Our customers make cot sides, chair backs and ladders, and today they drill or mortise each rail one hole at a time. We want a horizontal multi-spindle boring and slot mortising machine that does a whole rail in one pass.

1. Make eight round holes, or eight round-ended mortises, in one edge of a wooden rail at once. Centres must be adjustable from 100 to 200 mm.
2. Mortises up to 100 mm long overall; holes and mortises up to 55 mm deep.
3. Use the customers' cutters: 12 mm diameter and shank, 100 mm long, run at 6,000 to 8,000 rpm. Allow 150 N of thrust and 50 N sideways on each.
4. Hole centres from 10 to 65 mm above the rail's underside, set by hand with no more than 100 N.
5. Rails 25 to 150 mm wide and 25 to 80 mm thick. Hold them down with at least 4 kN in all, and don't cut before the rail is held.
6. Sideways cutting at 30 to 90 strokes a minute for the longest mortise, and up to 160 for mortises of 45 mm.
7. Three bored rails a minute with one operator, whose hands stay free for the rails.
8. Either half of the spindles must run alone.
9. Supply: 380 V three-phase, 50 Hz, at most 6 kW installed; air at 6 bar through a G1/4 thread.
10. Floor space 2.6 x 1.5 m, mass at most 1,100 kg, work surface 700 to 1,000 mm high.
11. Keep hands from cutters, belts and drives. If the operator lets go, the work must retreat from the cutters. Nothing may restart by itself.
12. 150 machines a year.

The maker is a general machinery builder with its own machining, sheet-metal, welding, assembly and finishing shops, and suppliers for castings, mouldings, forgings, gears and standard components.

---

**Three motions, and who makes them**

The machine needs a feed into the wood, a sideways sweep for mortises, and a height setting. Eight cutters give 8 x 150 = 1,200 N of thrust and 8 x 50 = 400 N sideways.

I could put feed and sweep both on the spindles, one slide on another. The upper slide would then shake everything above the lower one. I could also move the table both ways, but then the rail, clamps and hoses shake in front of the operator. I split them: the spindle beam only sweeps, on a low bed, and the table feeds slowly. Height also goes to the table, on a knee, so the beam keeps its short path to the base.

**Eight spindles on movable centres**

A gearbox fixes the centres. Eight direct motors don't fit: a 0.55 kW two-pole motor is about 140 mm across, against centres of 100, and it turns at under 3,000 rpm. So each half gets one 2.2 kW motor and one flat belt, which also lets either half run alone. Pulleys of 100 and 40 mm with a 1.5 mm belt give 2,840 x 101.5 / 41.5 = 6,950 rpm.

A spindle's share of 0.55 kW is 0.75 N m, or 36 N at the belt. At 250 N a strand and 61 degrees of wrap that needs a friction coefficient of about 0.14. The belt dips between pairs of heads to get this wrap. A second idler holds spare belt, so one length of 2,240 mm serves all settings.

Heads are aluminium blocks 56 wide on a ground dovetail, locked by a wedge. Between the stop screws they spread to (1,640 - 56) / 7 = 226 mm centres. Spindles are 42CrMo4, nitrided and ground, with ER20 collets and three 6203 bearings. An outer head's rear pair carries about 650 N; I estimate 32,000 h.

**Sweeping the beam**

An air cylinder would have to stop a beam of about 195 kg at each end. A crank bounds the travel and slows it smoothly. A throw of 0 to 50 mm gives strokes to 100, so a 12 mm cutter makes slots of 112.

At 108 strokes a minute the beam needs 195 x 0.05 x 11.3² = 1.25 kN, and about 1.5 kN with the 255 mm rod's angle. With the cut the rod sees about 2 kN. The crank's shelf is therefore welded to the 15 mm bed plate as well as, through a 20 mm arm plate, to the end of the body, whose wall is only 6 mm. Two size 25 profile rails carry the beam, and two floor anchors hold the base.

A 0.75 kW variator gearmotor gives 40 to 200 rpm and 28 N m. One ratio can't serve both ends of the brief. V-pulleys of 71 and 132 give 22 to 108 strokes and 52 N m; 100 and 106 give 38 to 189 strokes and 30 N m. The second step is for strokes up to 40. The gearmotor hangs upright below and in front of the crank, since laid beyond the crank case its 488 mm would take the machine to 2.8 m.

**Holding and feeding the rail**

Thrust pushes the rail away from its fence, so clamp friction must hold it. Thrust and side force together are 1,265 N. Four 40 mm cylinders give 3.0 kN at 6 bar, short of the brief; four of 50 mm give 4 x 1,178 = 4.7 kN. They then need friction coefficients of only 0.27 in sum over pad and table.

The clamps slide along a T-slotted crossbar of S355, 50 x 40. With the clamps at their worst places and no help from the posts' stiffness, bending is about 115 N/mm², which leaves room for the arms' twist. The bar bows several millimetres; the cylinders follow.

For the feed, a 50 mm bore gives 1,178 N, just under the thrust. A 63 mm bore gives 1,870 N, and an oil check beside it sets 2 to 15 mm/s. The table runs on four supported 30 mm shafts. Its 80 mm stroke starts with the cutters 18 mm from the wood, so holes reach 62 mm.

The operator holds a pedal down. A pressure switch lets the table start at 4 bar, or 785 N a clamp. At about 400 N/s the clamps reach full force in 1 s, before the cutters can cross their 18 mm. Lifting the foot vents the feed; air on the rod side sends the table home, and only the home sensor lets the clamps open.

**Height by hand**

The knee runs on two dovetail ways with bronze gibs. Knee, table and a heavy rail come to about 340 kg. A Tr24 x 5 screw needs 3.3 kN x 10.75 mm x 0.2 = 7.1 N m. Crossed helical gears of 10 and 16 teeth, at an efficiency of 0.7, leave 6.3 N m, or about 60 N at a handle 105 mm out. The screw holds by its own friction. Travel from -55 to +10 mm puts hole centres 73 to 8 mm above the table.

**What 150 a year asks of the pieces**

- Base, knee, table, bridge and beam are weldments of laser-cut plate and sawn bar. A cast base would need a pattern 1.8 m long. The seats for rails, ways and guides are milled after welding, so they need stock there.
- Guards and cabinet are laser-cut, folded sheet of 1.5 to 3 mm. Their flanges must leave room for the press brake.
- Shafts, sleeves and pulleys are turned from bar; heads are milled, and so are clamp arms, from laser-cut blanks.
- The handwheel is sand cast, with draft from its rim. The clamp pads are polyurethane moulded on steel inserts.
- Motors, guides, bearings, belts, cylinders, valves, collets and switchgear are bought.

**Building it up**

The base comes first, then its ways. The lift gear goes into the knee on the bench and the knee is lowered on its ways. Rails, beam and dovetail follow. Heads are built on the bench and slid on from the beam's ends, then motors, belts and hood. Next come crank, rod and gearmotor, then table, feed unit, bridge and clamps. Cabinet, hoses, cables and rear covers finish it, before tests of earth, leaks and rotation.

**Against the brief**

1. Eight centres, 100 to 200 mm: 226 mm is met by the heads' travel. At the close end I expect 84 mm, but belt wrap is to be tested.
2. Slots 112 mm long and 62 mm deep: met. At full depth the clamps must stand more than 37 mm before the fence, or their pads can meet the collet nuts.
3. 12 mm cutters at 6,950 rpm: met.
4. Heights from 8 to 73 mm: met. In the top 6 mm of the lift the fence can't be fully raised, because it would meet the cutters. The hand force of about 60 N is to be tested.
5. 4.7 kN at 6 bar: met only where all four pads reach the rail. The outer clamps stop 620 mm left and 690 mm right of the middle, so an 800 mm rail with holes at 100 mm centres gets two pads, or 2.4 kN, and needs twice the friction: missed. Longer hoses and moved stop screws must let these clamps further in, and the crossbar's bending must be worked out again for that. Rail sizes: met; with a clamp slid back over the narrowest rail, its raised pad can still stand 100 mm above the table before anything meets the crossbar. Clamps have no position sensors; the control compares gripping time instead, which is to be tested.
6. 22 to 108 strokes at full length, and 189 for slots up to 52 mm: met in speed. On the slow step I estimate a torque peak of 52 N m, equal to the rating, so this is to be tested. Only a written rule keeps long strokes off the fast step. A speed relay that senses only strokes over 40 mm must stop the sweep above 120 a minute, about a tenth over the slow step's top speed.
7. Three rails a minute: to be tested. Gripping takes about 3 s, feeding 5.3 s, and return and opening about 3 s, which leaves 9 s for loading.
8. Either half alone: met.
9. 2 x 2.2 + 0.75 = 5.15 kW, air at 6 bar through G1/4: met.
10. 2,314 x 1,283 mm and a table 825 to 890 mm high: met. Mass is about 930 kg by estimate, to be weighed.
11. No self-restart: met by the circuit. Retreat on release: met only while the logic module works. The pedal cuts the forward coil by wire, but a stuck vent output would leave the table standing at the cutters, so the vent coil must also be wired through the pedal whenever a spindle motor is on. Guarding is missed in part: crank, rod and V-belts are enclosed, but the cutters, and the belts behind the heads, are open toward the table. The cutters need a guard that yields only to the clamped rail, and the belts need covers that follow the heads' spacing; the guard may cost some of the 7 mm of spare depth. None of the changes asked for in this section is in the model below yet, and all of them hold up its release. Raised pads also stand at least 50 mm above the table, enough for a hand; they come down throttled, at low force. On a hand that force still grows by about 400 N/s, so full pressure must wait for a second step of the pedal, with the force before it tested to be harmless; the gripping time in item 5 must then count from that step, and loading loses some of its 9 s.
12. 150 a year: every process above suits it.

There is no dust port, so chips must be blown or swept away. Fine dust harms the lungs, so the cutters' guard must also carry an extraction port, its air flow to be worked out.

design.py (build123d, millimetres) builds the pieces and their assembly, and ends with product, the parts list, where each made piece names the folder of its shop programs. Its other words: bodies: what moves as one, the first standing still; joins: how the copies of a body hold; joints: a tree, each at 0 in the pose drawn; stops: copies that meet at the end of a range; loops: pins that close a linkage; couples: gears, screws, belts and cables; springs: their two ends; order: each copy with the way it comes from, and how far; show: about six seconds of the product at work; beside: lies by the product; carries: the load of its use; yearly: how many are made in a year; spec: the ratings, loads, sizes and flows of such a product; drives: what moves each axis; tools: tool points with their payload; harnesses: wires and cables with their ends, holds and runs, cut to length. Part 1 of 10:

FILE: design.py
"""Horizontal eight-spindle boring and slot mortising machine for wood.

x runs along the machine from its middle, y backward from the body's front wall, z up from the floor.
"""
from itertools import chain, pairwise
from math import acos, atan2, cos, degrees, hypot, pi, radians, sin, sqrt, tan

from build123d import *


UP, DOWN, LEFT, RIGHT, FRONT, BACK = (0, 0, 1), (0, 0, -1), (-1, 0, 0), (1, 0, 0), (0, -1, 0), (0, 1, 0)
SIDES = (-1, 1)
CUT = Mode.SUBTRACT
PITCH = {3: 0.5, 4: 0.7, 5: 0.8, 6: 1, 8: 1.25, 10: 1.5, 12: 1.75, 16: 2}
CLEAR = {3: 3.4, 4: 4.5, 5: 5.5, 6: 6.6, 8: 9, 10: 11, 12: 13.5, 16: 18}
KEYS = {16: (5, 5, 3, 2.3), 17: (5, 5, 3, 2.3), 24: (8, 7, 4, 3.3)}  # shaft: width, height, depth in shaft, in hub
KEY_EDGE = 0.5  # a key's chamfer
BEARINGS = {6002: (15, 32, 9), 6203: (17, 40, 12), 6204: (20, 47, 14), 6206: (30, 62, 16)}
PRESS, ALU_PRESS = 0.015, 0.02  # by which a key or a bearing's outer ring is tight in steel or iron, and in aluminium
SHAFT_PRESS, BUSH_PRESS = 0.01, 0.04  # by which a shaft is tight in a bearing that turns with it, and a sintered bush in its reamed hole
CLINCH = 5.4  # the hole of an M4 clinch nut
SUNK_HEAD = 2.24  # ISO 10642: the head across, in thread diameters
G18, G14 = 9.73, 13.16  # pipe threads G1/8 and G1/4
DOVETAIL = tan(radians(30))  # 60 degree flanks


def about(middle, width):
    return (middle - width / 2, middle + width / 2)


def row(middle, pitch, count):
    return [middle + pitch * (k - (count - 1) / 2) for k in range(count)]


def grid(xs, ys, zs):
    xs, ys, zs = (v if isinstance(v, (list, tuple)) else [v] for v in (xs, ys, zs))
    return [(x, y, z) for x in xs for y in ys for z in zs]


def seen_from(origin, points):
    return [tuple(p - o for p, o in zip(point, origin)) for point in points]


def moved(points, way, distance):
    return [tuple(p + w * distance for p, w in zip(point, way)) for point in points]


# ---- Base
LENGTH, WALL, WALL_BEND = 1800, 6, 8
END_X = LENGTH / 2
PLINTH_FRONT, PLINTH_TOP = -215, 135
PLINTH_BACK, BODY_DEPTH = 545, 480
FOOT_HIGH, FOOT_SOLE, FOOT_TOP = 72, 115, 145
FOOT_DEPTH, FOOT_BOLT = 104, 58
BODY_TOP = 595
BODY_HIGH = BODY_TOP - PLINTH_TOP
BACK_HIGH = 370  # up to the seam of rear wall and shell
DECK = (0, 0, PLINTH_TOP)
RIB_X, RIB_WINDOW = 100, 280
CABLE_BAR_X, CABLE_BAR_Z = (WALL - END_X, 870), PLINTH_TOP + (BODY_HIGH - RIB_WINDOW) / 2
EYE_SPAN = 900  # M12 holes for eye bolts that lift the bare base; forks lift the finished machine under its plinth
HATCH_X, HATCH_Z, HATCH = 480, 345, (520, 260)
HATCH_SCREWS = grid(row(0, 275, 3), 0, about(0, 290))
PEDESTAL_FOOT, PEDESTAL_TOP, PEDESTAL_HIGH, PEDESTAL_DEPTH = 184, 96, 100, 194
BED_FRONT, BED_BAR, BED_SPAN = 220, (20, 60), 190
BED_Z = BODY_TOP + BED_BAR[1]
BED_Y, BED_THICK = (182, 450), 15
RAIL_Y, RAIL_Z, RAIL_LENGTH = (227, 415), 668, 1480
RAIL_HOLES = row(0, 60, 25)  # rail 25
APRON_Z, APRON_LIP = (647, 830), 18
APRON_SCREWS = grid(row(0, 340, 5), BED_Y[0], BED_Z + 7.5)

# ---- Lift
LIFT = (-55, 10)
SCREW_Y, SCREW_D, SCREW_LEAD = -155, 24, 5  # Tr24 x 5
SCREW_CORE, NUT_CORE, NUT_ROOT, SCREW_GAP, NUT_GAP = 18.5, 19, 24.5, 1.7, 1.9  # Tr24 x 5; gap: the width of a groove's floor
SCREW_FOOT, SCREW_RELIEF = -132, (-34, -26)
SCREW_NECK, SCREW_TOP, SCREW_COLLAR = (42, 45), 65, 6  # the relief under its M12, its end and the collar's thickness
COLUMN_D, COLUMN_TOP = 32, 381
WHEEL_Z, WHEEL_D, WHEEL_Y, WHEEL_DISH, WHEEL_TURN = 498, 230, -246, 42, 157
NUT_START = (WHEEL_Z + SCREW_FOOT - COLUMN_TOP + SCREW_LEAD / 2) % SCREW_LEAD - SCREW_LEAD  # the nut's groove lies half a lead from the screw's
NUT_NIPPLE = (23, 0, 12)  # greases the thread; it is reached under the knee's box
WHEEL_HUB, WHEEL_RIM, HUB_LENGTH, SPOKES = SCREW_Y - WHEEL_Y, WHEEL_D / 2 - 10, 28, (0, 120, 240)
GEAR_MODULE, GEAR_HELIX, GEAR_WIDTH, GEAR_BACKLASH, PINION_TEETH, WHEEL_TEETH = 2, 45, 24, 0.2, 10, 16
WHEEL_X = -GEAR_MODULE * (PINION_TEETH + WHEEL_TEETH) / 2 / cos(radians(GEAR_HELIX))
GEARS = (0, SCREW_Y, WHEEL_Z)
PINION_TAIL, PINION_STEPS = -32, ((14.96, -17.8), (23, 16.8), (19.95, WHEEL_HUB), (16, WHEEL_HUB + 27.5))  # journal, core, journal and the handwheel's seat
CASE_X, CASE_DEPTH, CASE_Z, CASE_COVER = (-72, 36), 70, (-20, 60), 6
CASE_BOLTS = grid((-63, 26), about(0, 52), 0)
CASE_SEAT, CASE_SEAT_CORNER = 2, 18  # the gear case's seat under the knee's shelf: its depth and corner radius
CASE_SEAT_X, CASE_SEAT_Y = (CASE_X[0] - CASE_SEAT_CORNER, CASE_X[1] + CASE_SEAT_CORNER), about(0, CASE_DEPTH + 2)
WAY_X, WAY_Y, WAY_Z = (80, 135), (-68, -40), (332, 594)
WAY_MID = sum(WAY_Z) / 2
WAY_BOLTS, WAY_SHOULDER = row(0, 68, 4), 3
LINER, LINER_RECESS, GREASE_X, GREASE_Z = 1.5, 138, 120, 410
JAW_MID, JAW_LENGTH, JAW_DEPTH, GIB = 464, 284, 26, 7
JAW_BOLT_X, JAW_BOLTS, GIB_SCREWS, GIB_SEAT = 157, row(0, 58, 4), row(0, 58, 5), 131.5
SADDLE_Y, SADDLE_FOOT = WAY_Y[0] - 20, JAW_MID - JAW_LENGTH / 2
BOX_HALF, BOX_FRONT, BOX_FOOT, BOX_BEND = 172, -200, 368, 12
SLEEVE_SCREWS = [(24 * cos(radians(a)), 24 * sin(radians(a))) for a in (90, 210, 330)]
STOP_BAR_SCREWS = grid(about(0, 200), SADDLE_Y + 10, SADDLE_FOOT)

# ---- Knee and feed
FEED = 80
KNEE_HALF, KNEE_Y, KNEE_Z = 478, (-315, 58), (666, 722)
KNEE_DEPTH, KNEE_MID = KNEE_Y[1] - KNEE_Y[0], sum(KNEE_Y) / 2
KNEE_BAR, KNEE_PLATE, PAD_HIGH = (12, 40), 10, 13
GUIDE_X, GUIDE_Z, GUIDE_LENGTH = (-443, -180, 180, 443), KNEE_Z[1] + PAD_HIGH, 370
GUIDE_D, GUIDE_AXIS, BUSH_TOP = 30, 37, 33
GUIDE_SCREWS = grid(about(0, 40), about(0, 200), 0)  # SBR30
BUSH_Y, BUSH_SCREWS = (-260, -65), grid(about(0, 50), about(0, 50), 0)
CARRIER_Y, CARRIER = sum(BUSH_Y) / 2, (146, 276, 15)
CARRIER_BOLTS = grid(about(0, 116), (15, 110), 0) + [(58, -110, 0)]
TRAY_X, TRAY_FRONT, TRAY_Z, TRAY_FLANGE = (-169, 113), -630, (656, 797), 23
TRAY_GAP = 123  # between its floor and the knee, where hoses and chips leave
TRAY_SCREWS = grid((TRAY_X[0] - 13, TRAY_X[1] + 13), KNEE_Y[0], 690)
BRACKET_Y, BRACKET_THICK, BRACKET_X, BRACKET_Z = -420, 12, (-100, 72), (668, 716)
TRAY_BAR = (8, 30)
TRAY_BAR_SCREWS = grid(about(sum(BRACKET_X) / 2, 112), BRACKET_Y, BRACKET_Z[0] + TRAY_BAR[1] / 2)
BRACKET_BOLTS = grid(row(-14, 46, 3), KNEE_Y[0], 696)
RAM, CHECK, DEPTH_ROD = (33, 741), (-22, 788), (-82, 741)  # x and z of air cylinder, oil check and depth rod
RAM_SCREWS, RAM_PORTS = grid(about(0, 38), about(0, 38), 0), (26, 154)  # round-body cylinder of the CG1 pattern, bore 63: M10 on a 38 square, spigot 32, G1/4
RAM_ROD, RAM_THREAD, RAM_SCREWED = 58, 32, 20  # drawn in, its rod stands so far out; the rod's M18x1.5, and how much of that is in the extension
CHECK_SCREWS = grid(about(0, 42), about(0, 30), 0)
YOKE_Y, YOKE_THICK, YOKE_FOOT, YOKE_BOLT_X = -300, 20, 726, (-54, 62)
EXTENSION_Y, EXTENSION_D, EXTENSION_FLATS = BRACKET_Y + RAM_ROD - RAM_SCREWED, 28, (24, 38, 54)  # across the flats, and their ends
EXTENSION_LENGTH, EXTENSION_RELIEF = YOKE_Y + 18 - EXTENSION_Y, 13.7
EXTENSION_BODY = EXTENSION_LENGTH - RAM_THREAD
DOG_X, DOG_SCREW_Y, SENSOR_Y, SENSOR_TOP = -501, (-272.5, -220), -180, 737
DEPTH_NUT = 23  # DIN 466 M10
DEPTH_SENSOR = (DEPTH_ROD[0] + 16, BRACKET_Y + 1, DEPTH_ROD[1])  # sunk in the feed plate, it sees the depth nut's head arrive wherever that is set
ANGLE_TOP = 716
ANGLE_SCREWS = grid(-KNEE_HALF, about(SENSOR_Y, 60), 690)

# ---- Table, bridge and clamps
TABLE_HALF, TABLE_Y, TABLE_TOP = 890, (-315, 15), 880
TABLE_DEPTH, TABLE_MID = TABLE_Y[1] - TABLE_Y[0], sum(TABLE_Y) / 2
TABLE_FOOT = GUIDE_Z + GUIDE_AXIS + BUSH_TOP
WEAR, TABLE_PLATE, SKIRT, TABLE_END = 3, 12, 12, 20
PLATE_Z, RIB_Z = TABLE_TOP - WEAR - TABLE_PLATE, TABLE_FOOT + CARRIER[2]
TABLE_EYE_Z = 855
STOP_ROD_Y, STOP_ROD_Z, STOP_ROD_D, STOP_ROD_LENGTH, END_STOP_X = (-280, -65), 860, 16, 208, 975
STOP_NOSE, STOP_NOSE_TOP = (-49, -32, 13), 913  # the end stop rises toward the fence and reaches back to it
# The fence is a strip behind the table, raised up to 8 over it and kept under the cutters; it is light alloy, which doesn't break one.
# The posts' feet carry its face on to the end stop.
FENCE, FENCE_HIGH, FENCE_BOLT_Z, FENCE_HOLES = (1440, 3, 54), 8, 850, row(0, 280, 6)
FENCE_RISE = FENCE_HIGH + 1
POST_X, POST, POST_FOOT, POST_PLATE = 935, (80, 40), 812, 15
BRIDGE_Y = TABLE_Y[1] + POST_PLATE + POST[1] / 2
BRIDGE_BOLT_X, BRIDGE_BOLT_Z = (740, 852), (825, 853)
CROSSBAR_LENGTH, CROSSBAR_DEPTH, CROSSBAR_HIGH, CROSSBAR_TOP = 1970, 50, 40, 1170
CLAMP_X, CLAMP_Y, CLAMP_STROKE = row(10, 507, 4), -26, 50  # as drawn, the pads end short of the collet nuts at full feed
ARM_LENGTH, ARM_WIDTH, ARM_HIGH, ARM_BOSS = 140, 25, 22, 52
REACH = (-26, 41)  # its slot lets a clamp's arm slide back over a rail 20 wide, and forward; the depth nuts then keep the pad off the collet nuts
STEM_D, STEM_TOP, FLANGE, FLANGE_THICK = 28, 1225, 76, 8
CYLINDER, CYLINDER_TOP, CYLINDER_LENGTH, CYLINDER_PORTS = 70, 1103, 95, (-12, -83)
CYLINDER_SCREWS = grid(about(0, 46.5), about(0, 46.5), 0)  # ISO 21287, bore 50
PAD_D, PAD_HIGH_ALL, PAD_Z = 84, 35, 970
TEE_X, TEE_Z, TEE_ARM, TEE_THICK, TEE_EAR = [x + dx for x, dx in zip(CLAMP_X, (-45, -34, -62, -105))], 1150, 22, 16, 12
CLAMP_TRAVEL = [(x + 25, x + 175) for x in TEE_X]  # as far as each clamp's hoses reach
CLAMP_STOPS = grid([x + side * 11.75 for ends in CLAMP_TRAVEL for side, x in zip(SIDES, ends)], BRIDGE_Y, CROSSBAR_TOP - 17)  # screws in the T-slot's floor

# ---- Spindle beam
THROW = 50
BEAM_X, BEAM_LENGTH, BEAM_Y = THROW, 1720, RAIL_Y[0]
BEAM_TUBE, BEAM_END, STRIP = (80, 100), 10, (70, 16)
SLED_Z, SLED_THICK, SLED_X, SLED_BACK = RAIL_Z + 40, 14, (575, 855), 565
BEAM_Z = SLED_Z + SLED_THICK
BLOCK_X, BLOCK_SCREWS = 620, grid(about(0, 35), about(0, 35), 0)  # square block 25
BLOCK_PORT, PORT_RECESS = 35.5, 1.15  # from a block's middle to the grease port in its top, which lies outboard
PORT_X, NIPPLE_Y = BLOCK_X + BLOCK_PORT, 197
APRON_PLUGS = grid(about(BEAM_X, 2 * PORT_X), BED_Y[0], SLED_Z + SLED_THICK / 2)  # before the front nipples at the right dead centre
BUMPER_X, BUMPER_Y, BUFFER_Z, OVERTRAVEL = 600, sum(RAIL_Y) / 2, 689, 3
BUMPER, BUFFER, BUMPER_SCREWS = (20, 50, 32), (25, 15), about(0, 30)
BUFFER_X = BUMPER_X - THROW - OVERTRAVEL - BUFFER[1] - BUMPER[0]  # the middle of the block that carries it
HEAD_RAIL_Z = BEAM_Z + BEAM_TUBE[1] + STRIP[1]
HEAD_RAIL_BASE, TAIL_WIDTH, TAIL_HIGH = 14, 80, 16
HEAD_PITCH, HEAD_Y, SPINDLE_Z = 215, 160, 898
HEAD_X = row(0, HEAD_PITCH, 8)
HEAD_WIDTH, HEAD_LENGTH, HEAD_ABOVE = 56, 140, 25
TAIL_TOP = HEAD_RAIL_Z + HEAD_RAIL_BASE + TAIL_HIGH - SPINDLE_Z
HEAD_BELOW = TAIL_TOP - TAIL_HIGH + 0.5
# The nose bearing is clamped between a circlip and its cap; a pair floats at the pulley, behind a wave washer.
# With 250 N in each strand, an outer head's pair carries 650 N: 32,000 h (L10) at 7,100 rpm.
_, HEAD_BORE, HEAD_BEARING = BEARINGS[6203]
CAP_THICK, CAP_SPIGOT, CAP_LIP, CAP_SCREWS = 5, 2, (-1, 2), grid(about(0, 42), 0, about(0, 36))
NECK, FLINGER, LABYRINTH = 22, 34, 0.5  # a neck runs in each cap's lip and a flinger in its counterbore, with this gap all round
FLINGER_Z, PRELOAD = CAP_LIP[1] + LABYRINTH, 1.5
NOSE_BEARING_END, PAIR_END = CAP_SPIGOT + HEAD_BEARING, HEAD_LENGTH - CAP_SPIGOT - 1  # behind the housing's face
PAIR_Y = PAIR_END - 2 * HEAD_BEARING
CIRCLIP, CIRCLIP_GROOVE = 1.75, (42.5, 1.85)  # DIN 472
CIRCLIP_Y = (NOSE_BEARING_END, PAIR_Y - PRELOAD - CIRCLIP)
GROOVE_Y = (CIRCLIP_Y[0] + CIRCLIP - CIRCLIP_GROOVE[1], CIRCLIP_Y[1])  # each circlip bears on its groove's inboard wall
HEAD_SCREWS, WEDGE_Y = grid(about(0, HEAD_WIDTH - 8.5), 20, 0), 12  # two M5 at 6 N m bend the lip before the wedge with 89 N/mm2
HEAD_RAIL_BOLTS = [0, *HEAD_X]
HEAD_STOP_X, HEAD_STOP_Y = 825, 55  # screws on the rail's rear ledge keep the outer collet nuts 35 from the posts
RAIL_NOTCH = (40, 28)  # at both ends of the front ledge, which passes the posts with room for a finger
NOSE, NUT_LENGTH, COLLET_PROUD = 60, 22, 11.2  # ER20
MOUTH, SPANNER_FLATS = NOSE - COLLET_PROUD, (21, 31)
TAPER = [(20 - 54 * tan(radians(8)), MOUTH - 27), (20, MOUTH)]  # ER20 chuck
CUTTER_D, CUTTER_LENGTH, CUTTER_OUT = 12, 100, 67  # for slots 60 deep
BELT_Y, BELT_WIDTH, BELT_THICK, PULLEY_WIDTH = 323, 25, 1.5, 32
SPINDLE_PULLEY, MOTOR_PULLEY, IDLER_PULLEY, TENSION_PULLEY = 40, 100, 50, 80
PULLEY_END = 180  # behind the head's face
NECK_NOTCH = 6  # opens the spindle pulley's neck over its keyway, which would leave only a skin there
SPINDLE_SEAT = BEARINGS[6203][0] + SHAFT_PRESS
UNDERCUTS = {"tail": (13.7, 2.5 - PULLEY_END, 4), "shoulder": (SPINDLE_SEAT - 1, -CAP_SPIGOT - 0.5, 1), "nose": (22.7, MOUTH - 15, 4)}  # floor, place and width
IDLER_X = 2 * HEAD_PITCH  # each belt runs straight over two pairs of heads and dips between the pairs
# A second idler in the T-slot holds a loop of spare belt, so that the one belt of 2240 serves every pitch from 84 to 226 with about 60 degrees of wrap or more:
# the loop lies between motor and outer head, or, under a pitch of 110 and over 215, between the outer pair.
LOOP_IDLER_X = 602
IDLER_Z, TENSION_X, LUG_X, DRAW_TAIL = 800, 150, 85, 62  # the draw rod's tail stands so far out of its lug
IDLER_FACE = BEAM_Y + BEAM_TUBE[0] / 2 + 25
MOTOR_X, MOTOR_Y, MOTOR_Z, MOTOR_RPM = 760, 363, BEAM_Z + 90, 2840
MOTOR_GLAND = (0, 100, -166)
MOTOR_FEET = grid(about(0, 140), (56, 181), 0)  # IEC 90L feet
HOOD_Y, HOOD_Z, HOOD_LIP, HOOD_END = (188, 360), (726, 972), 18, 3  # a key reaches the heads' screws before its lip
HOOD_SCREW_Y, HOOD_SCREW_Z = (210, 250), 850
BELT_HATCH, BELT_HATCH_Z, BELT_COVER_SCREWS = (1260, 162), 830, grid(row(0, 430, 4), 0, about(0, 182))

# ---- Oscillator
CRANK_X, CRANK_Y, ROD_LENGTH = 1150, BEAM_Y, 255
ROD_THICK, ROD_LIP, EYE_GROOVE = 23, 3, (49.5, 1.85)  # DIN 472
EYE_GROOVE_Z = ROD_LIP + BEARINGS[6204][2]
WRIST_X = CRANK_X + THROW - ROD_LENGTH
WRIST_LUG, WRIST_SEAT_D, WRIST_SEAT = 25, 32, 1.5  # the lug's thickness, and the spot face that keeps the rod's two bearings level
SHELF_TOP, SHELF_THICK, SHELF_END, SHELF_WIDTH = 677, 15, 1243, 234
CRANK = (CRANK_X, CRANK_Y, SHELF_TOP)
GUSSET_ROOT, GUSSET_TIP = 578, 644
ARM_X, ARM_Y, ARM_Z = END_X + 20, (-204, 355), (440, 600)
DISC_Z, DISC_D, DISC_THICK, DISC_SLOT = 732, 150, 40, (14, 12, 25, 28)  # the T-slot's throat, lip, room and floor
PIN_Z, PIN_STUD, PIN_THREAD = DISC_Z + DISC_THICK, 42, 20
HOUSING_D, HOUSING_FLANGE, HOUSING_Z = 82, 130, (-23, 41)
HOUSING_BOLTS, DISC_BOLTS, FLOOR_SCREWS = grid(about(0, 76), about(0, 76), 0), grid(about(0, 30), about(0, 50), 0), grid(about(0, 80), about(0, 170), 0)
CASE, CASE_CORNER, CASE_HIGH, SHEET = (312, 324), 45, 151, 2
CASE_SET_BACK = 60  # behind the crank: at full feed the post, the end stop and the work on it stay over 25 from the case
CRANK_CASE = (CRANK_X, CRANK_Y + CASE_SET_BACK, SHELF_TOP)
LID_Z = SHELF_TOP + CASE_HIGH
PANE, PANE_SCREWS = (168, 112), grid(about(0, 152), about(0, 96), 0)
LEAF_SCREWS, CASE_HINGE_SCREWS = grid(about(0, 26), CASE[1] / 2 - 12, 0), grid(about(0, 26), CASE[1] / 2, CASE_HIGH - 14)
LID_LIP = ((25, 95), 12)  # a finger lifts the lid here
LID_SWITCH, LID_SWITCH_SIZE = (80, -141, CASE_HIGH - 14), (30, 30, 78)  # the middle of its top, on the latch's side: it opens before the lid gapes 7
LID_SWITCH_SCREWS, SWITCH_TAB, TONGUE_PAD, TONGUE_SCREWS = grid(-15, about(0, 20), -45), 5, 8, grid((-10, -24), 0, 0)
CASE_GROMMET, CASE_PADS = (70, 138, 0), {f"case {k}": (124, y, SHEET) for k, y in enumerate((-50, 20), 1)}
ROD_GUARD_X, ROD_GUARD_FRONT, ROD_GUARD_HIGH = (914, 940, 993), -49, 140  # 28 behind the post at full feed
ROD_GUARD_BACK = 47  # close to the wrist guard, so that no hand fits between it and the hood's end
WRIST_GUARD, WRIST_GUARD_TOP = (137, 80, 49, 128), SHELF_TOP + ROD_GUARD_HIGH - 6  # length, width, front wall and rear wall
ROD_GUARD_SCREWS = grid((952, 980), (CRANK_Y + ROD_GUARD_FRONT - 14, CRANK_Y + ROD_GUARD_BACK + 14), SHELF_TOP)
GEARMOTOR = (1113, -55, 588)  # on the output shaft's axis, 10 below its shoulder
GEARMOTOR_FOOT_X, SIGHT_GLASS = 956, Rot(0, 0, -38) * Location((0, -92, -214), (90, 0, 0))
GEARMOTOR_BOLTS = grid(GEARMOTOR_FOOT_X, about(GEARMOTOR[1], 124), (462, 578))
SLIDE_Y, SLIDE_BOLTS, JACK = (-188, 85), grid(ARM_X, 50, (470, 570)) + grid(ARM_X, -157, (490, 550)), (936, 520)  # the gearmotor's foot never covers these screws
DRIVE_STEPS, CRANK_STEPS = (100, 71), (132, 106)  # pitch diameters of the two-step pulleys: 71 drives 132, or 100 drives 106
V_PITCH_WIDTH, V_RIM, V_DEPTH, V_GROOVES, V_STEP = 8.5, 2, 11, (7, 19), 26  # SPZ
V_PULLEY_Z, V_RECESS, V_BOSS = 600, 12, 2
V_SEAT = 2 * V_STEP + V_BOSS - V_RECESS  # the length of a pulley's bore
DRIVE_SHOULDER = V_PULLEY_Z - V_BOSS - GEARMOTOR[2]
DRIVE_TIP = DRIVE_SHOULDER + V_SEAT - 1
GUARD_X, GUARD_FRONT, GUARD_Z, GUARD_SHEET = (1040, 1190), -140, (592, 660), 3
SLOT_COVER_Y, SLOT_COVER_SCREWS = (40, 107), grid(about(0, 50), 85, 0)  # from the gearmotor's shaft
TAKE_UP = 15  # the gearmotor slides so far each way for its V-belts
GUARD_SCREWS = grid(about(sum(GUARD_X) / 2, 104), 65, 670)
PULLEY_GUARD_X, PULLEY_GUARD_Y, PULLEY_GUARD_LOW = (-88, 74), (-159, 100), -95  # from the crank
PULLEY_GUARD_SCREWS = grid((PULLEY_GUARD_X[0] - 13, PULLEY_GUARD_X[1] + 11), about(0, 100), 0)

# ---- Controls and air
THIN = 1.5
CABINET = (636, 0, 405)  # the middle of its back
CABINET_WIDTH, CABINET_HIGH, CABINET_DEPTH, DOOR_Y, DOOR_RIM = 510, 380, 160, -182, 18
DOOR, CABINET_TOP = (CABINET[0], DOOR_Y, CABINET[2]), CABINET[2] + CABINET_HIGH / 2
CABINET_LIP, SEAL = 26, (10, 24)
DOOR_PIVOT, HINGE_Z = (CABINET[0] + CABINET_WIDTH / 2 - 9, DOOR_Y + 9), about(CABINET[2] - 75, 130)
CABINET_SCREWS = grid(about(CABINET[0], 430), 0, about(CABINET[2], 300))
DOOR_LATCH, SELECTOR, JOG_BUTTONS = (442, DOOR_Y, 395), (651, DOOR_Y, 418), grid(about(651, 73), DOOR_Y, 349)
LATCH_FLANGE = (25, 78)
LATCH_PLAY = 0.5  # of the latch in the door's cut-out, before the powder coat
LATCH_GRIP, LATCH_HOLE, LATCH_GASKET = THIN - CABINET_DEPTH - DOOR_Y, (21, 70), (1, 0.8)  # the gasket free and squeezed
FLOOR_CABLES = {  # each has a gland of its own in the cabinet's floor: x, y and the cable's size
    "buttons": (480, -55, 10), "home": (520, -78, 5), "depth": (552, -78, 5), "release": (540, -40, 5), "clamp": (572, -40, 5), "feed": (604, -40, 5), "vent": (636, -40, 5),
    "pedal": (640, -85, 10), "oscillator": (730, -70, 8),
}
WALL_CABLES = {"pressure": (420, 5), "lid": (666, 6), "body": (702, 4), "left motor": (777, 8), "right motor": (807, 8), "mains": (837, 10)}  # x of the grommets in its back and the cable's size
GLANDS = [(x, y, CABINET[2] - CABINET_HIGH / 2) for x, y, _ in FLOOR_CABLES.values()]
WALL_GROMMETS = [(x, 0, 232) for x, _ in WALL_CABLES.values()]
REAR_GLANDS, TOP_GLAND, END_GLANDS = grid(about(0, 1440), BODY_DEPTH, 540), (680, 134, BODY_TOP), ((-END_X, 250, 300), (END_X, 400, 520))  # in the body
PRESSURE_SWITCH, PRESSURE_SWITCH_SIZE, PRESSURE_SCREWS = (570, 89, BODY_TOP), (30, 60, 30), grid(about(0, 20), 20, 0)  # the foot of its port's face
SWITCH_PLATE, SWITCH_BOX = (120, 116), (82, 68, 124)  # width, depth and height
MAIN_SWITCH = Location((-END_X - WALL, 390, 615), (0, 0, 90))  # the middle of its back, on the body's left end and clear of the beam
SWITCH_SCREWS, SWITCH_GLANDS = grid(about(0, 98), 0, about(0, 90)), grid(about(0, 40), 36, -86)
DIN_Z, PLATE_SPACER = (490, 330), 10
GEAR_PLATE_Y, DIN_SCREW_X = -THIN - PLATE_SPACER, about(0, 380)
BUTTON_BOX = (741, TABLE_Y[0], 751)  # the middle of its face
BUTTON_BOX_SIZE = (298, 100, 108)
TWIN_X, STOP_X, BUTTON_Z, BUTTON_HOLE = row(709, 61, 3), 831, 746, 22.5
FACE_SCREWS = grid(about(0, 280), 0, about(0, 84))
BUTTON_BOX_SCREWS = [(630, TABLE_Y[0] + 40, TABLE_FOOT), (630, TABLE_Y[0] + 80, TABLE_FOOT), (850, TABLE_Y[0] + 40, TABLE_FOOT), (850, TABLE_Y[0] + 80, TABLE_FOOT)]
FEED_VALVE, CLAMP_VALVE, VALVE = (285, 0, 505), (284, 0, 366), (40, 27, 54)
VALVE_SCREWS = [(FEED_VALVE[0] + 9 * s, 0, FEED_VALVE[2] + 21 * s) for s in SIDES] + [(CLAMP_VALVE[0] + 21 * s, 0, CLAMP_VALVE[2] - 9 * s) for s in SIDES]
SPOOL_D, SPOOL_HALF, SPOOL_STROKE, SPOOL_LAND, GALLERY = 10, 28, 9, 5, 9
REGULATOR = (280, -42, 184)
REGULATOR_SCREWS = grid(about(REGULATOR[0], 52), 0, REGULATOR[2] + 45)
AIR_UNIT = (930, 60, 235)
AIR_UNIT_SCREWS = grid(END_X, about(AIR_UNIT[1] + 21, 100), AIR_UNIT[2] + 36)
ELBOW = 17  # a push-in elbow's hose lies so far from the port's face
HOSE_ROOT = (AIR_UNIT[0], AIR_UNIT[1] - 20 - ELBOW, AIR_UNIT[2] + TEE_ARM)
PEDAL, PEDAL_TURN = (632, -295, 0), 10
GUN = (934, STOP_ROD_Y[1], STOP_ROD_Z)
GUN_OFFSET, GUN_MUZZLE, GUN_LEAN, GUN_GRIP = -26, 16, 16, 58
HINGE_SCREWS = [(CABINET[0] + CABINET_WIDTH / 2, DOOR_PIVOT[1] + y, z - 6) for z in HINGE_Z for y in (24, 38)]
BUTTON_GLAND = (800, TABLE_Y[0] + BUTTON_BOX_SIZE[1], 722)
CLIP_REACH, CLIP_HIGH = 14, 4
BOX_PAD = (755, TABLE_Y[0] + 42, TABLE_FOOT - BUTTON_BOX_SIZE[2] + SHEET)
LOOM_X, LOOM_Z, ROOF_LOOM_X, ROOF_LOOM_Z = row(CABINET[0] + 20, 80, 5), 395, (505, 620, 725, 801), 581
ROOF_CLIPS = {f"roof clip {k}": (x, -54.5, CABINET_TOP) for k, x in enumerate(about(ROOF_LOOM_X[1], 104), 1)}
EARTHS = {  # each stud's foot, the way it points and the way its wire leaves
    "plate": ((420, GEAR_PLATE_Y - SHEET, 345), FRONT, UP), "door": ((715, DOOR_Y + THIN, 470), BACK, DOWN), "body": ((640, WALL, 200), BACK, RIGHT),
    "beam": ((BEAM_X + 655, 494, BEAM_Z), UP, LEFT), "back": ((660, BODY_DEPTH, 570), BACK, LEFT),
    "cabinet": ((685, -110, CABINET[2] - CABINET_HIGH / 2 + THIN), UP, BACK), "box": ((680, BOX_PAD[1] + CLIP_REACH, BOX_PAD[2]), UP, RIGHT),
}
SWITCHGEAR = {  # what it is; width, height, depth, poles and what its face has; grams; rail; places along x
    "Isolator": ("lockable isolator, 3 poles 25 A 400 V", (54, 82, 70, 3, "toggle"), 250, 0, [482]),
    "Breaker": ("circuit breaker, 3 poles C16 400 V", (54, 82, 70, 3, "toggle"), 330, 0, [536.5]),
    "Motor starter": ("contactor 9 A, coil 24 V, auxiliary contacts 2 NO + 2 NC, with overload relay", (45, 116, 92, 8, "dial"), 500, 0, row(632, 45.5, 3)),
    "Power supply": ("power supply 380 V to 24 V 60 W, fused", (40, 100, 100, 4, "vents"), 400, 0, [721]),
    "Safety relay": ("two-channel safety relay 24 V with contactor feedback", (22.5, 96, 100, 5, "vents"), 160, 0, [753]),
    "Logic module": ("programmable logic module 24 V, 10 inputs, 6 relay outputs", (72, 90, 60, 12, "keys"), 240, 0, [801]),
    "Control strip": ("terminal blocks 2.5 mm2, 40 ways", (240, 46, 42, 40, "blocks"), 360, 1, [552]),
    "Earth bar": ("earth bar with 16 clamps for 4 mm2", (48, 46, 42, 8, "plain"), 110, 1, [697]),
    "Power strip": ("terminal blocks 2.5 mm2, 19 ways", (114, 46, 42, 19, "blocks"), 170, 1, [779]),
}
TERMINALS = {  # first block and how many
    "Control strip-1": {"pressure": (0, 2), "buttons": (2, 13), "home": (15, 3), "depth": (18, 3), "release": (21, 2), "clamp": (24, 2), "feed": (27, 2), "vent": (30, 2),
                        "pedal": (33, 2), "lid": (36, 4)},
    "Power strip-1": {"oscillator": (1, 3), "left motor": (7, 3), "right motor": (12, 3), "mains": (16, 3)},
}
EARTHED = ("pedal", "cabinet", "body", "oscillator", "spare", "left motor", "right motor", "mains")  # the earth bar's lower clamps, one for each wire
NUTS = {4: (7, 3.2), 5: (8, 4.7), 8: (13, 6.8), 10: (16, 8.4), 12: (18, 10.8), 16: (24, 14.8)}  # across flats, height
WASHERS = {5: (5.3, 10, 1), 8: (8.4, 16, 1.6), 12: (13, 24, 2.5)}
DOOR_PADS = {name: (x, DOOR_Y + THIN, LOOM_Z + CLIP_REACH) for name, x in (("door", 760), ("door middle", 685))}
# Tie mounts: piece, body, screw, the way it faces, turn
KNEE_CLIPS = {f"knee {k}": ("Knee floor", "knee", (x, -221, KNEE_Z[0]), DOWN, 0) for k, x in enumerate(row(-70, 140, 4), 1)}
POST_CLIPS = {f"post {k}": ("Post", "table", (POST_X - CLIP_REACH, BRIDGE_Y + POST[1] / 2, z), BACK, -90) for k, z in enumerate(row(1000, 80, 3), 1)}
BAR_CLIPS = [{f"crossbar {k}{letter}": ("Crossbar", "table", (x, BRIDGE_Y + CROSSBAR_DEPTH / 2, TEE_Z - CLIP_REACH), BACK, 180) for letter, x in zip("abc", stations)}
             for k, stations in enumerate([*[row(sum(tees) / 2, 140, count) for tees, count in zip(pairwise(TEE_X), (3, 2, 2))], (POST_X - 70, POST_X - 150)], 1)]
POST_CLIPS |= BAR_CLIPS[-1]
LOOM_CLIPS = {f"loom {k}": ("Gear plate", "frame", (x, GEAR_PLATE_Y - SHEET, LOOM_Z - CLIP_REACH), FRONT, 0) for k, x in enumerate(row(LOOM_X[2], 80, 4), 1)}
LOOP_X = 590
LOOP_CLAMPS = {  # rubber-lined clamps at both ends of each loop that takes up the sweep: the cable's size, then as a tie mount
    "left motor sled": (8, "Left beam sled", "beam", (BEAM_X - LOOP_X, 530, BEAM_Z), UP, 0), "left motor wall": (8, "Body shell", "frame", (-LOOP_X, BODY_DEPTH, 539), BACK, 0),
    "right motor sled": (8, "Beam sled", "beam", (BEAM_X + LOOP_X, 530, BEAM_Z), UP, 0), "right motor wall": (8, "Body shell", "frame", (LOOP_X, BODY_DEPTH, 539), BACK, 0),
    "earth sled": (5, "Beam sled", "beam", (BEAM_X + LOOP_X, 480, BEAM_Z), UP, 0), "earth wall": (5, "Body shell", "frame", (LOOP_X, BODY_DEPTH, 556), BACK, 180),
}
CLIPS = {
    **KNEE_CLIPS, **POST_CLIPS, **LOOM_CLIPS, **{name: clip for clips in BAR_CLIPS for name, clip in clips.items()},
    "hinge": ("Gear plate", "frame", (850 - CLIP_REACH, GEAR_PLATE_Y - SHEET, 430), FRONT, -90),
    "earth": ("Gear plate", "frame", (WALL_CABLES["body"][0] + CLIP_REACH, GEAR_PLATE_Y - SHEET, 256), FRONT, 90),
    "knee corner": ("Knee floor", "knee", (440, -196, KNEE_Z[0]), DOWN, 0),
    "deck": ("Plinth deck", "frame", (414, -92, PLINTH_TOP), UP, 0),
    "deck rear": ("Plinth deck", "frame", (450, -42, PLINTH_TOP), UP, 0),
    "wall low": ("Body shell", "frame", (350, 0, 280), FRONT, -90),
    "wall middle": ("Body shell", "frame", (352, 0, 468), FRONT, -90),
    "wall high": ("Body shell", "frame", (352, 0, 510), FRONT, 90),
    **{f"body top {k}": ("Body shell", "frame", (x, 80, BODY_TOP), UP, 180) for k, x in enumerate(about(PRESSURE_SWITCH[0], 180), 1)},
    **{name: clip for name, (_, *clip) in LOOP_CLAMPS.items()},
}
THROTTLE, THROTTLE_TILT, THROTTLE_ARM = (128, BOX_FRONT - 9.5, 562), 20, 28
THROTTLE_SCREWS = [(THROTTLE[0] + u * cos(radians(THROTTLE_TILT)) - 12 * sin(radians(THROTTLE_TILT)), BOX_FRONT,
                    THROTTLE[2] - u * sin(radians(THROTTLE_TILT)) - 12 * cos(radians(THROTTLE_TILT))) for u in about(0, 20)]
HOSE_D, HOSE_BORE, HOSE_IN, COIL_D, COIL_TURNS = 8, 5, 14, 42, 32
COIL_PATH = [(946, -118, 778), (947, -190, 735), (956, -224, 680), (978, -228, 578), (998, -195, 440), (1008, -160, 380), (1004, -120, 326), (980, -75, 300), (962, -45, 304)]
CLAMP_LOOPS = ((-112, 1222), (-30, 1280), (-44, 1268), (-98, 1275))  # how far each pair of hoses leans, and the height that its bend is drawn toward


def clip_holes(piece, origin, depth, d=4):
    for name, _, point, way, _ in CLIPS.values():
        if name == piece:
            drill(d, seen_from(origin, [point]), tuple(-w for w in way), depth)


# ================================================================ Features

def block(x, y, z, mode=Mode.ADD):
    """A box between two values on each axis."""
    with Locations((sum(x) / 2, sum(y) / 2, sum(z) / 2)):
        Box(abs(x[1] - x[0]), abs(y[1] - y[0]), abs(z[1] - z[0]), mode=mode)


def boss(d, points, way, length, mode=Mode.ADD):
    with Locations(*[Plane(p, z_dir=way).location for p in points]):
        Cylinder(d / 2, length, align=(Align.CENTER, Align.CENTER, Align.MIN), mode=mode)


def drill(d, points, way, depth):
    boss(d, points, way, depth, CUT)


def tap(d, points, way, depth):
    """Blind threads, with the core drill three pitches deeper."""
    drill(d, points, way, depth)
    drill(round(d - PITCH[d] + 0.01, 1), points, way, depth + 3 * PITCH[d])


def outline(points, plane=Plane.XY):
    """A polygon; a third number rounds that corner."""
    area = sum(a[0] * b[1] - b[0] * a[1] for a, b in zip(points, [*points[1:], points[0]]))
    with BuildSketch(plane) as sketch:
        Polygon(*[p[:2] for p in (points if area > 0 else points[::-1])], align=None)
        for u, v, radius in (p for p in points if len(p) == 3):
            fillet(sketch.vertices().sort_by_distance((u, v, 0))[0], radius)
    return sketch.sketch


def across(axis, value):
    """The sketch plane square to an axis: (y, z) for X, (x, z) for Y, (x, y) for Z."""
    return {"X": Plane.YZ.offset(value), "Y": Plane.XZ.offset(-value), "Z": Plane.XY.offset(value)}[axis]


def prism(axis, span, points, mode=Mode.ADD):
    extrude(outline(points, across(axis, span[0])), span[1] - span[0], dir={"X": RIGHT, "Y": BACK, "Z": UP}[axis], mode=mode)


def slot(axis, span, centres, length, width, turn=0, mode=CUT):
    with BuildSketch(across(axis, span[0])) as sketch:
        with Locations(*centres):
            SlotOverall(length, width, rotation=turn)
    extrude(sketch.sketch, span[1] - span[0], dir={"X": RIGHT, "Y": BACK, "Z": UP}[axis], mode=mode)


def oblong(u, v, radius=None):
    return [(a, b, radius) if radius else (a, b) for a, b in ((u[0], v[0]), (u[1], v[0]), (u[1], v[1]), (u[0], v[1]))]


def octagon(width, depth, corner):
    a, b = width / 2, depth / 2
    return [(-a, corner - b), (corner - a, -b), (a - corner, -b), (a, corner - b), (a, b - corner), (a - corner, b), (corner - a, b), (-a, b - corner)]


def hexagon(flats):
    return [(flats / sqrt(3) * cos(k * pi / 3), flats / sqrt(3) * sin(k * pi / 3)) for k in range(6)]


def folded(path, thick, radius=None):
    """The section of a bent sheet that lies to the left of the path."""
    radius = radius or thick
    ways = [(Vector(b) - Vector(a)).normalized() for a, b in zip(path, path[1:])]
    near, far = [], []
    for point, a, b in zip(path, [ways[0], *ways], [*ways, ways[-1]]):
        shift = Vector(-a.Y - b.Y, a.X + b.X) * (thick / (1 + a.dot(b)))
        turn = a.cross(b).Z
        radii = ((), ()) if abs(turn) < 1e-6 else ((radius + thick,), (radius,))[::1 if turn > 0 else -1]
        near.append((*point, *radii[0]))
        far.append((point[0] + shift.X, point[1] + shift.Y, *radii[1]))
    return near + far[::-1]


def turned(profile, mode=Mode.ADD):
    """A body of revolution about z through (diameter, z), closed along the axis."""
    points = [(0, profile[0][1]), *[(d / 2, *rest) for d, *rest in profile], (0, profile[-1][1])]
    revolve(outline(points, Plane.XZ), Axis.Z, mode=mode)


def stepped(start, *steps, edge=0, mode=Mode.ADD):
    """Diameters along z, each (diameter, z of its end); edge chamfers both ends."""
    profile = [p for (d, z), z0 in zip(steps, [start, *[s[1] for s in steps]]) for p in ((d, z0), (d, z))]
    if edge:
        (d0, z0), (d1, z1), grow = profile[0], profile[-1], 2 * edge * (1 if mode == CUT else -1)
        profile = [(d0 + grow, z0), (d0, z0 + edge), *profile[1:-1], (d1, z1 - edge), (d1 + grow, z1)]
    turned(profile, mode)


def keyseat(d, z, length):
    """A parallel key's seat on the +x side of a shaft along z."""
    slot("X", (d / 2 - KEYS[d][2], d), [(0, z)], length, KEYS[d][0] - PRESS, 90)


def keyed_bore(d, span):
    stepped(span[0], (d + 0.02, span[1]), edge=0.5, mode=CUT)
    block((0, d / 2 + KEYS[d][3]), about(0, KEYS[d][0]), span, CUT)


def t_slot(throat=10, lip=9, room=17, floor=17):
    """Across and depth of a T-slot; T-slot 10 unless sized."""
    half = [(throat / 2, 0), (throat / 2, -lip), (room / 2, -lip), (room / 2, -floor)]
    return half + [(-u, v) for u, v in half[::-1]]


def trapezoid_thread(floor, gap, crest, start, turns):
    """A right-handed groove of 30 degrees about z, from its floor's diameter out past the crest's."""
    wide = gap / 2 + abs(crest - floor) / 2 * tan(radians(15))
    groove = outline([(floor / 2, -gap / 2), (crest / 2, -wide), (crest / 2, wide), (floor / 2, gap / 2)], Plane.XZ)
    turn = Solid.sweep(groove.face(), Edge.make_helix(SCREW_LEAD, SCREW_LEAD, floor / 2), is_frenet=True)
    for k in range(turns):
        with Locations((0, 0, start + k * SCREW_LEAD)):
            add(turn, mode=CUT)


def gear_blank(teeth):
    stepped(-GEAR_WIDTH / 2, (GEAR_MODULE * (teeth / cos(radians(GEAR_HELIX)) + 2), GEAR_WIDTH / 2))


def helical_gear(teeth, turn):
    """Right-handed involute teeth about z; at z = 0 a tooth points to the angle turn."""
    slant = cos(radians(GEAR_HELIX))
    pitch, pressure = GEAR_MODULE * teeth / 2 / slant, atan2(tan(radians(20)), slant)
    base, root, tip = pitch * cos(pressure), pitch - 1.25 * GEAR_MODULE, pitch + GEAR_MODULE
    twist = degrees(GEAR_WIDTH * tan(radians(GEAR_HELIX)) / pitch)

    def flank(r, tooth, side):
        roll = acos(min(base / r, 1))
        half = pi / 2 / teeth - GEAR_BACKLASH / 2 / pitch + tan(pressure) - pressure - tan(roll) + roll
        angle = radians(turn - twist / 2) + 2 * pi * tooth / teeth + side * half
        return (r * cos(angle), r * sin(angle))

    radii = [root + (tip - root) * k / 5 for k in range(6)]
    with BuildSketch(Plane.XY.offset(-GEAR_WIDTH / 2)) as sketch:
        with BuildLine():
            for tooth in range(teeth):
                Spline(*[flank(r, tooth, -1) for r in radii])
                RadiusArc(flank(tip, tooth, -1), flank(tip, tooth, 1), -tip)
                Spline(*[flank(r, tooth, 1) for r in radii[::-1]])
                RadiusArc(flank(root, tooth, 1), flank(root, tooth + 1, -1), -root)
        make_face()
    return Solid.extrude_linear_with_rotation(sketch.sketch.face(), (0, 0, -GEAR_WIDTH / 2), (0, 0, GEAR_WIDTH), twist)


def belt_loop(wheels, grow, plane):
    """The area within a belt that runs anticlockwise round (u, v, radius); a negative radius bears on the belt's back."""
    wheels = [(u, v, r + grow) for u, v, r in wheels]
    pairs = list(zip(wheels, [*wheels[1:], wheels[0]]))
    normals = [atan2(b[1] - a[1], b[0] - a[0]) - acos((a[2] - b[2]) / hypot(b[0] - a[0], b[1] - a[1])) for a, b in pairs]

    def rim(wheel, angle):
        return (wheel[0] + wheel[2] * cos(angle), wheel[1] + wheel[2] * sin(angle))

    with BuildSketch(plane) as sketch:
        with BuildLine():
            for (a, b), on, off in zip(pairs, normals, [*normals[1:], normals[0]]):
                wrap = (off - on) % (2 * pi) - (2 * pi if b[2] < 0 else 0)
                Line(rim(a, on), rim(b, on))
                ThreePointArc(rim(b, on), rim(b, on + wrap / 2), rim(b, off))
        make_face()
    return sketch.sketch


def in_arcs(stations):
    """A curve through (point, direction), with two tangent arcs from each to the next."""
    with BuildLine() as arcs:
        for (a, on), (b, off) in zip(stations, stations[1:]):
            run, bend = (b - a).dot(on + off), 2 * (1 - on.dot(off))
            middle = (a + b + (on - off) * (sqrt(run ** 2 + bend * (b - a).length ** 2) - run) / bend) / 2
            TangentArc(a, middle, tangent=on)
            TangentArc(b, middle, tangent=-off)
    return arcs.wire()


def bar(length, width, high):
    """A plain bar or plate, standing on the middle of its underside."""
    with BuildPart() as part:
        block(about(0, length), about(0, width), (0, high))
    return part.part


def ring(bore, outside, length):
    with BuildPart() as part:
        stepped(0, (outside, length))
        stepped(0, (bore, length), mode=CUT)
    return part.part


# ================================================================ Base

def make_plinth_deck():
    low = FOOT_HIGH - PLINTH_TOP
    with BuildPart() as part:
        prism("X", about(0, LENGTH), folded([(PLINTH_BACK, low), (PLINTH_BACK, 0), (PLINTH_FRONT, 0), (PLINTH_FRONT, low)], WALL, WALL_BEND))
        for side in SIDES:  # openings under the body
            prism("Z", (-WALL, 0), oblong(about(side * 500, 680), about(BODY_DEPTH / 2, 380), 40), CUT)
        clip_holes("Plinth deck", DECK, WALL)
    return part.part


def make_plinth_rib():
    front, back, high = PLINTH_FRONT + WALL, PLINTH_BACK - WALL, PLINTH_TOP - WALL - FOOT_HIGH
    with BuildPart() as part:
        prism("X", about(0, WALL), [(front, 0), (back, 0), (back, high, WALL_BEND), (front, high, WALL_BEND)])
    return part.part


def make_foot():
    with BuildPart() as part:
        prism("Y", about(0, FOOT_DEPTH), folded([(0, FOOT_HIGH), (0, 0), (FOOT_SOLE, 0), (FOOT_TOP - 1, FOOT_HIGH - 2.4)], WALL, WALL_BEND))
        drill(CLEAR[16], [(FOOT_BOLT, 0, 0)], UP, WALL)
    return part.part


def make_foot_cheek():
    with BuildPart() as part:
        prism("Y", about(0, WALL), [(0, FOOT_HIGH), (0, 0, WALL + WALL_BEND), (FOOT_SOLE, 0, WALL + WALL_BEND), (FOOT_TOP, FOOT_HIGH)])
    return part.part


def make_anchor_lug():
    with BuildPart() as part:  # behind a rear foot, where a drill reaches it: an M12 floor anchor holds the base against the beam's sweep
        prism("Z", (0, 8), [(-30, 0), (30, 0), (30, 75, 10), (-30, 75, 10)])
        drill(CLEAR[12], [(0, 50, 0)], UP, 8)
    return part.part


def make_foot_pad():
    with BuildPart() as part:  # takes the levelling bolt
        block(about(0, 50), about(0, 50), (0, 16))
        drill(16, [(0, 0, 0)], UP, 16)
    return part.part


def make_body_shell():
    with BuildPart() as part:
        prism("X", about(0, LENGTH), folded([(BODY_DEPTH, BACK_HIGH), (BODY_DEPTH, BODY_HIGH), (0, BODY_HIGH), (0, 0)], WALL, WALL_BEND))
        drill(6, seen_from(DECK, CABINET_SCREWS), BACK, WALL)
        drill(4, seen_from(DECK, VALVE_SCREWS), BACK, WALL)
        drill(5, seen_from(DECK, REGULATOR_SCREWS), BACK, WALL)
        drill(24, seen_from(DECK, WALL_GROMMETS), BACK, WALL)
        drill(16, seen_from(DECK, REAR_GLANDS), FRONT, WALL)
        drill(16, seen_from(DECK, [TOP_GLAND]), DOWN, WALL)
        drill(4, [Vector(PRESSURE_SWITCH) - DECK + p for p in PRESSURE_SCREWS], DOWN, WALL)
        clip_holes("Body shell", DECK, WALL)
    return part.part


def make_body_back():
    wall = (BODY_DEPTH - WALL, BODY_DEPTH)
    with BuildPart() as part:
        block(about(0, LENGTH), wall, (0, BACK_HIGH))
        for hatch in seen_from(DECK, grid(about(0, 2 * HATCH_X), BODY_DEPTH, HATCH_Z)):
            prism("Y", wall, oblong(about(hatch[0], HATCH[0]), about(hatch[2], HATCH[1]), 30), CUT)
            drill(6, [Vector(hatch) + p for p in HATCH_SCREWS], FRONT, WALL)
    return part.part

def body_wall():
    prism("X", about(0, WALL), [(WALL, 0), (BODY_DEPTH - WALL, 0), (BODY_DEPTH - WALL, BODY_HIGH - WALL, WALL_BEND), (WALL, BODY_HIGH - WALL, WALL_BEND)])


def make_left_body_end():
    with BuildPart() as part:
        body_wall()
        drill(16, seen_from((WALL / 2 - END_X, 0, PLINTH_TOP), END_GLANDS[:1]), RIGHT, WALL)
    return part.part


def make_switch_plate():
    with BuildPart() as part:  # carries the main switch
        prism("Y", (-WALL, 0), oblong(about(0, SWITCH_PLATE[0]), about(0, SWITCH_PLATE[1]), 6))
        drill(5, SWITCH_SCREWS, FRONT, WALL)
    return part.part


def make_right_body_end():
    origin = (END_X - WALL / 2, 0, PLINTH_TOP)
    with BuildPart() as part:
        body_wall()
        drill(5, seen_from(origin, AIR_UNIT_SCREWS), LEFT, WALL)
        drill(16, seen_from(origin, END_GLANDS[1:]), LEFT, WALL)
    return part.part


def make_body_rib():
    with BuildPart() as part:
        body_wall()
        prism("X", about(0, WALL), oblong(about(BODY_DEPTH / 2, RIB_WINDOW), about(BODY_HIGH / 2, RIB_WINDOW), 50), CUT)
    return part.part


def make_cable_bar():
    high = CABLE_BAR_Z + WALL - PLINTH_TOP
    with BuildPart() as part:  # lies in the ribs' windows; the mains' and the motors' cables are tied along it
        prism("Y", about(0, 36), folded([(CABLE_BAR_X[1], 0), (CABLE_BAR_X[1], high), (CABLE_BAR_X[0], high)], WALL, WALL_BEND))
    return part.part


def make_rear_cover():
    with BuildPart() as part:
        prism("Y", (0, SHEET), oblong(about(0, HATCH[0] + 56), about(0, HATCH[1] + 56), 10))
        drill(CLEAR[6], HATCH_SCREWS, BACK, SHEET)
    return part.part


def make_pedestal():
    foot, top = PEDESTAL_FOOT / 2 - 1.1, PEDESTAL_TOP / 2
    with BuildPart() as part:
        prism("Y", (-PEDESTAL_DEPTH, 0), folded([(foot, 2.5), (top, PEDESTAL_HIGH), (-top, PEDESTAL_HIGH), (-foot, 2.5)], WALL, WALL_BEND))
        drill(COLUMN_D + 0.2, [(0, SCREW_Y, PEDESTAL_HIGH)], DOWN, WALL)
    return part.part


def make_pedestal_face():
    foot, top, corner = PEDESTAL_FOOT / 2, PEDESTAL_TOP / 2, WALL + WALL_BEND
    with BuildPart() as part:
        prism("Y", (-WALL, 0), [(foot, 0), (top, PEDESTAL_HIGH, corner), (-top, PEDESTAL_HIGH, corner), (-foot, 0)])
    return part.part


def make_lift_column():
    high = COLUMN_TOP - PLINTH_TOP
    with BuildPart() as part:
        stepped(0, (COLUMN_D, high))
        stepped(0, (SCREW_D + 1, high), mode=CUT)
    return part.part


def make_way_pad():
    with BuildPart() as part:  # its shoulder locates the way and takes the gib's thrust
        block(about(0, 60), (WAY_Y[1], 0), about(0, 234))
        block((-30, WAY_X[0] - RIB_X), (WAY_Y[1] - WAY_SHOULDER, 0), about(0, 234))
        tap(10, grid(0, WAY_Y[1], WAY_BOLTS), BACK, 20)
    return part.part


def make_bed_bar():
    return bar(LENGTH, *BED_BAR)


def make_bed_tie():
    return bar(BED_BAR[0], BED_SPAN - BED_BAR[0], BED_BAR[1])


def make_bed_plate():
    seat = RAIL_Z - BED_Z
    with BuildPart() as part:
        block(about(0, LENGTH), BED_Y, (0, BED_THICK))
        for y, play in zip(RAIL_Y, (0, 1)):  # rail bed 25; the front rail lies against a shoulder
            block(about(0, LENGTH), (y - 11.5 - play, y + 13.5), (seat, BED_THICK), CUT)
        drill(6, grid(RAIL_HOLES, RAIL_Y, seat), DOWN, seat)
        tap(5, seen_from((0, 0, BED_Z), APRON_SCREWS), BACK, 12)
        drill(12, grid(about(0, EYE_SPAN), sum(BED_Y) / 2, 0), UP, BED_THICK)
        drill(8, grid(about(0, 2 * BUFFER_X), [BUMPER_Y + y for y in BUMPER_SCREWS], 0), UP, BED_THICK)
    return part.part


def make_apron():
    high = APRON_Z[1] - APRON_Z[0]
    with BuildPart() as part:
        prism("X", about(0, LENGTH), folded([(-SHEET - APRON_LIP, 0), (0, 0), (0, high)], SHEET))
        drill(CLEAR[5], seen_from((0, BED_Y[0], APRON_Z[0]), APRON_SCREWS), FRONT, SHEET)
        drill(20, seen_from((0, BED_Y[0], APRON_Z[0]), APRON_PLUGS), FRONT, SHEET)  # for the grease gun
    return part.part


def make_drive_arm():
    high, top, step = ARM_Z[1] - ARM_Z[0], SHELF_TOP - SHELF_THICK - ARM_Z[0], CRANK_Y - SHELF_WIDTH / 2 - 11
    with BuildPart() as part:
        prism("X", (END_X - ARM_X, 0), [(ARM_Y[0], 0), (ARM_Y[1], 0), (ARM_Y[1], top), (step, top), (step, high, 10), (ARM_Y[0], high)])
        drill(10, seen_from((ARM_X, 0, ARM_Z[0]), SLIDE_BOLTS), LEFT, ARM_X - END_X)
    return part.part


def make_jack_lug():
    with BuildPart() as part:
        prism("Y", (-12, 0), [(END_X - JACK[0], -45), (16, -45, 8), (16, 45, 8), (END_X - JACK[0], 45)])
        drill(CLEAR[12], [(0, 0, 0)], FRONT, 12)
    return part.part


def gusset():
    top = SHELF_TOP - SHELF_THICK
    prism("Y", about(0, 10), [(0, 0), (0, GUSSET_ROOT - top), (SHELF_END - ARM_X, GUSSET_TIP - top), (SHELF_END - ARM_X, 0)])


def make_rear_gusset():
    with BuildPart() as part:
        gusset()
    return part.part


def make_front_gusset():
    with BuildPart() as part:
        gusset()
        prism("Y", about(0, 10), oblong((150, 284), (-100, -8), 6), CUT)  # the V-belts pass here
    return part.part
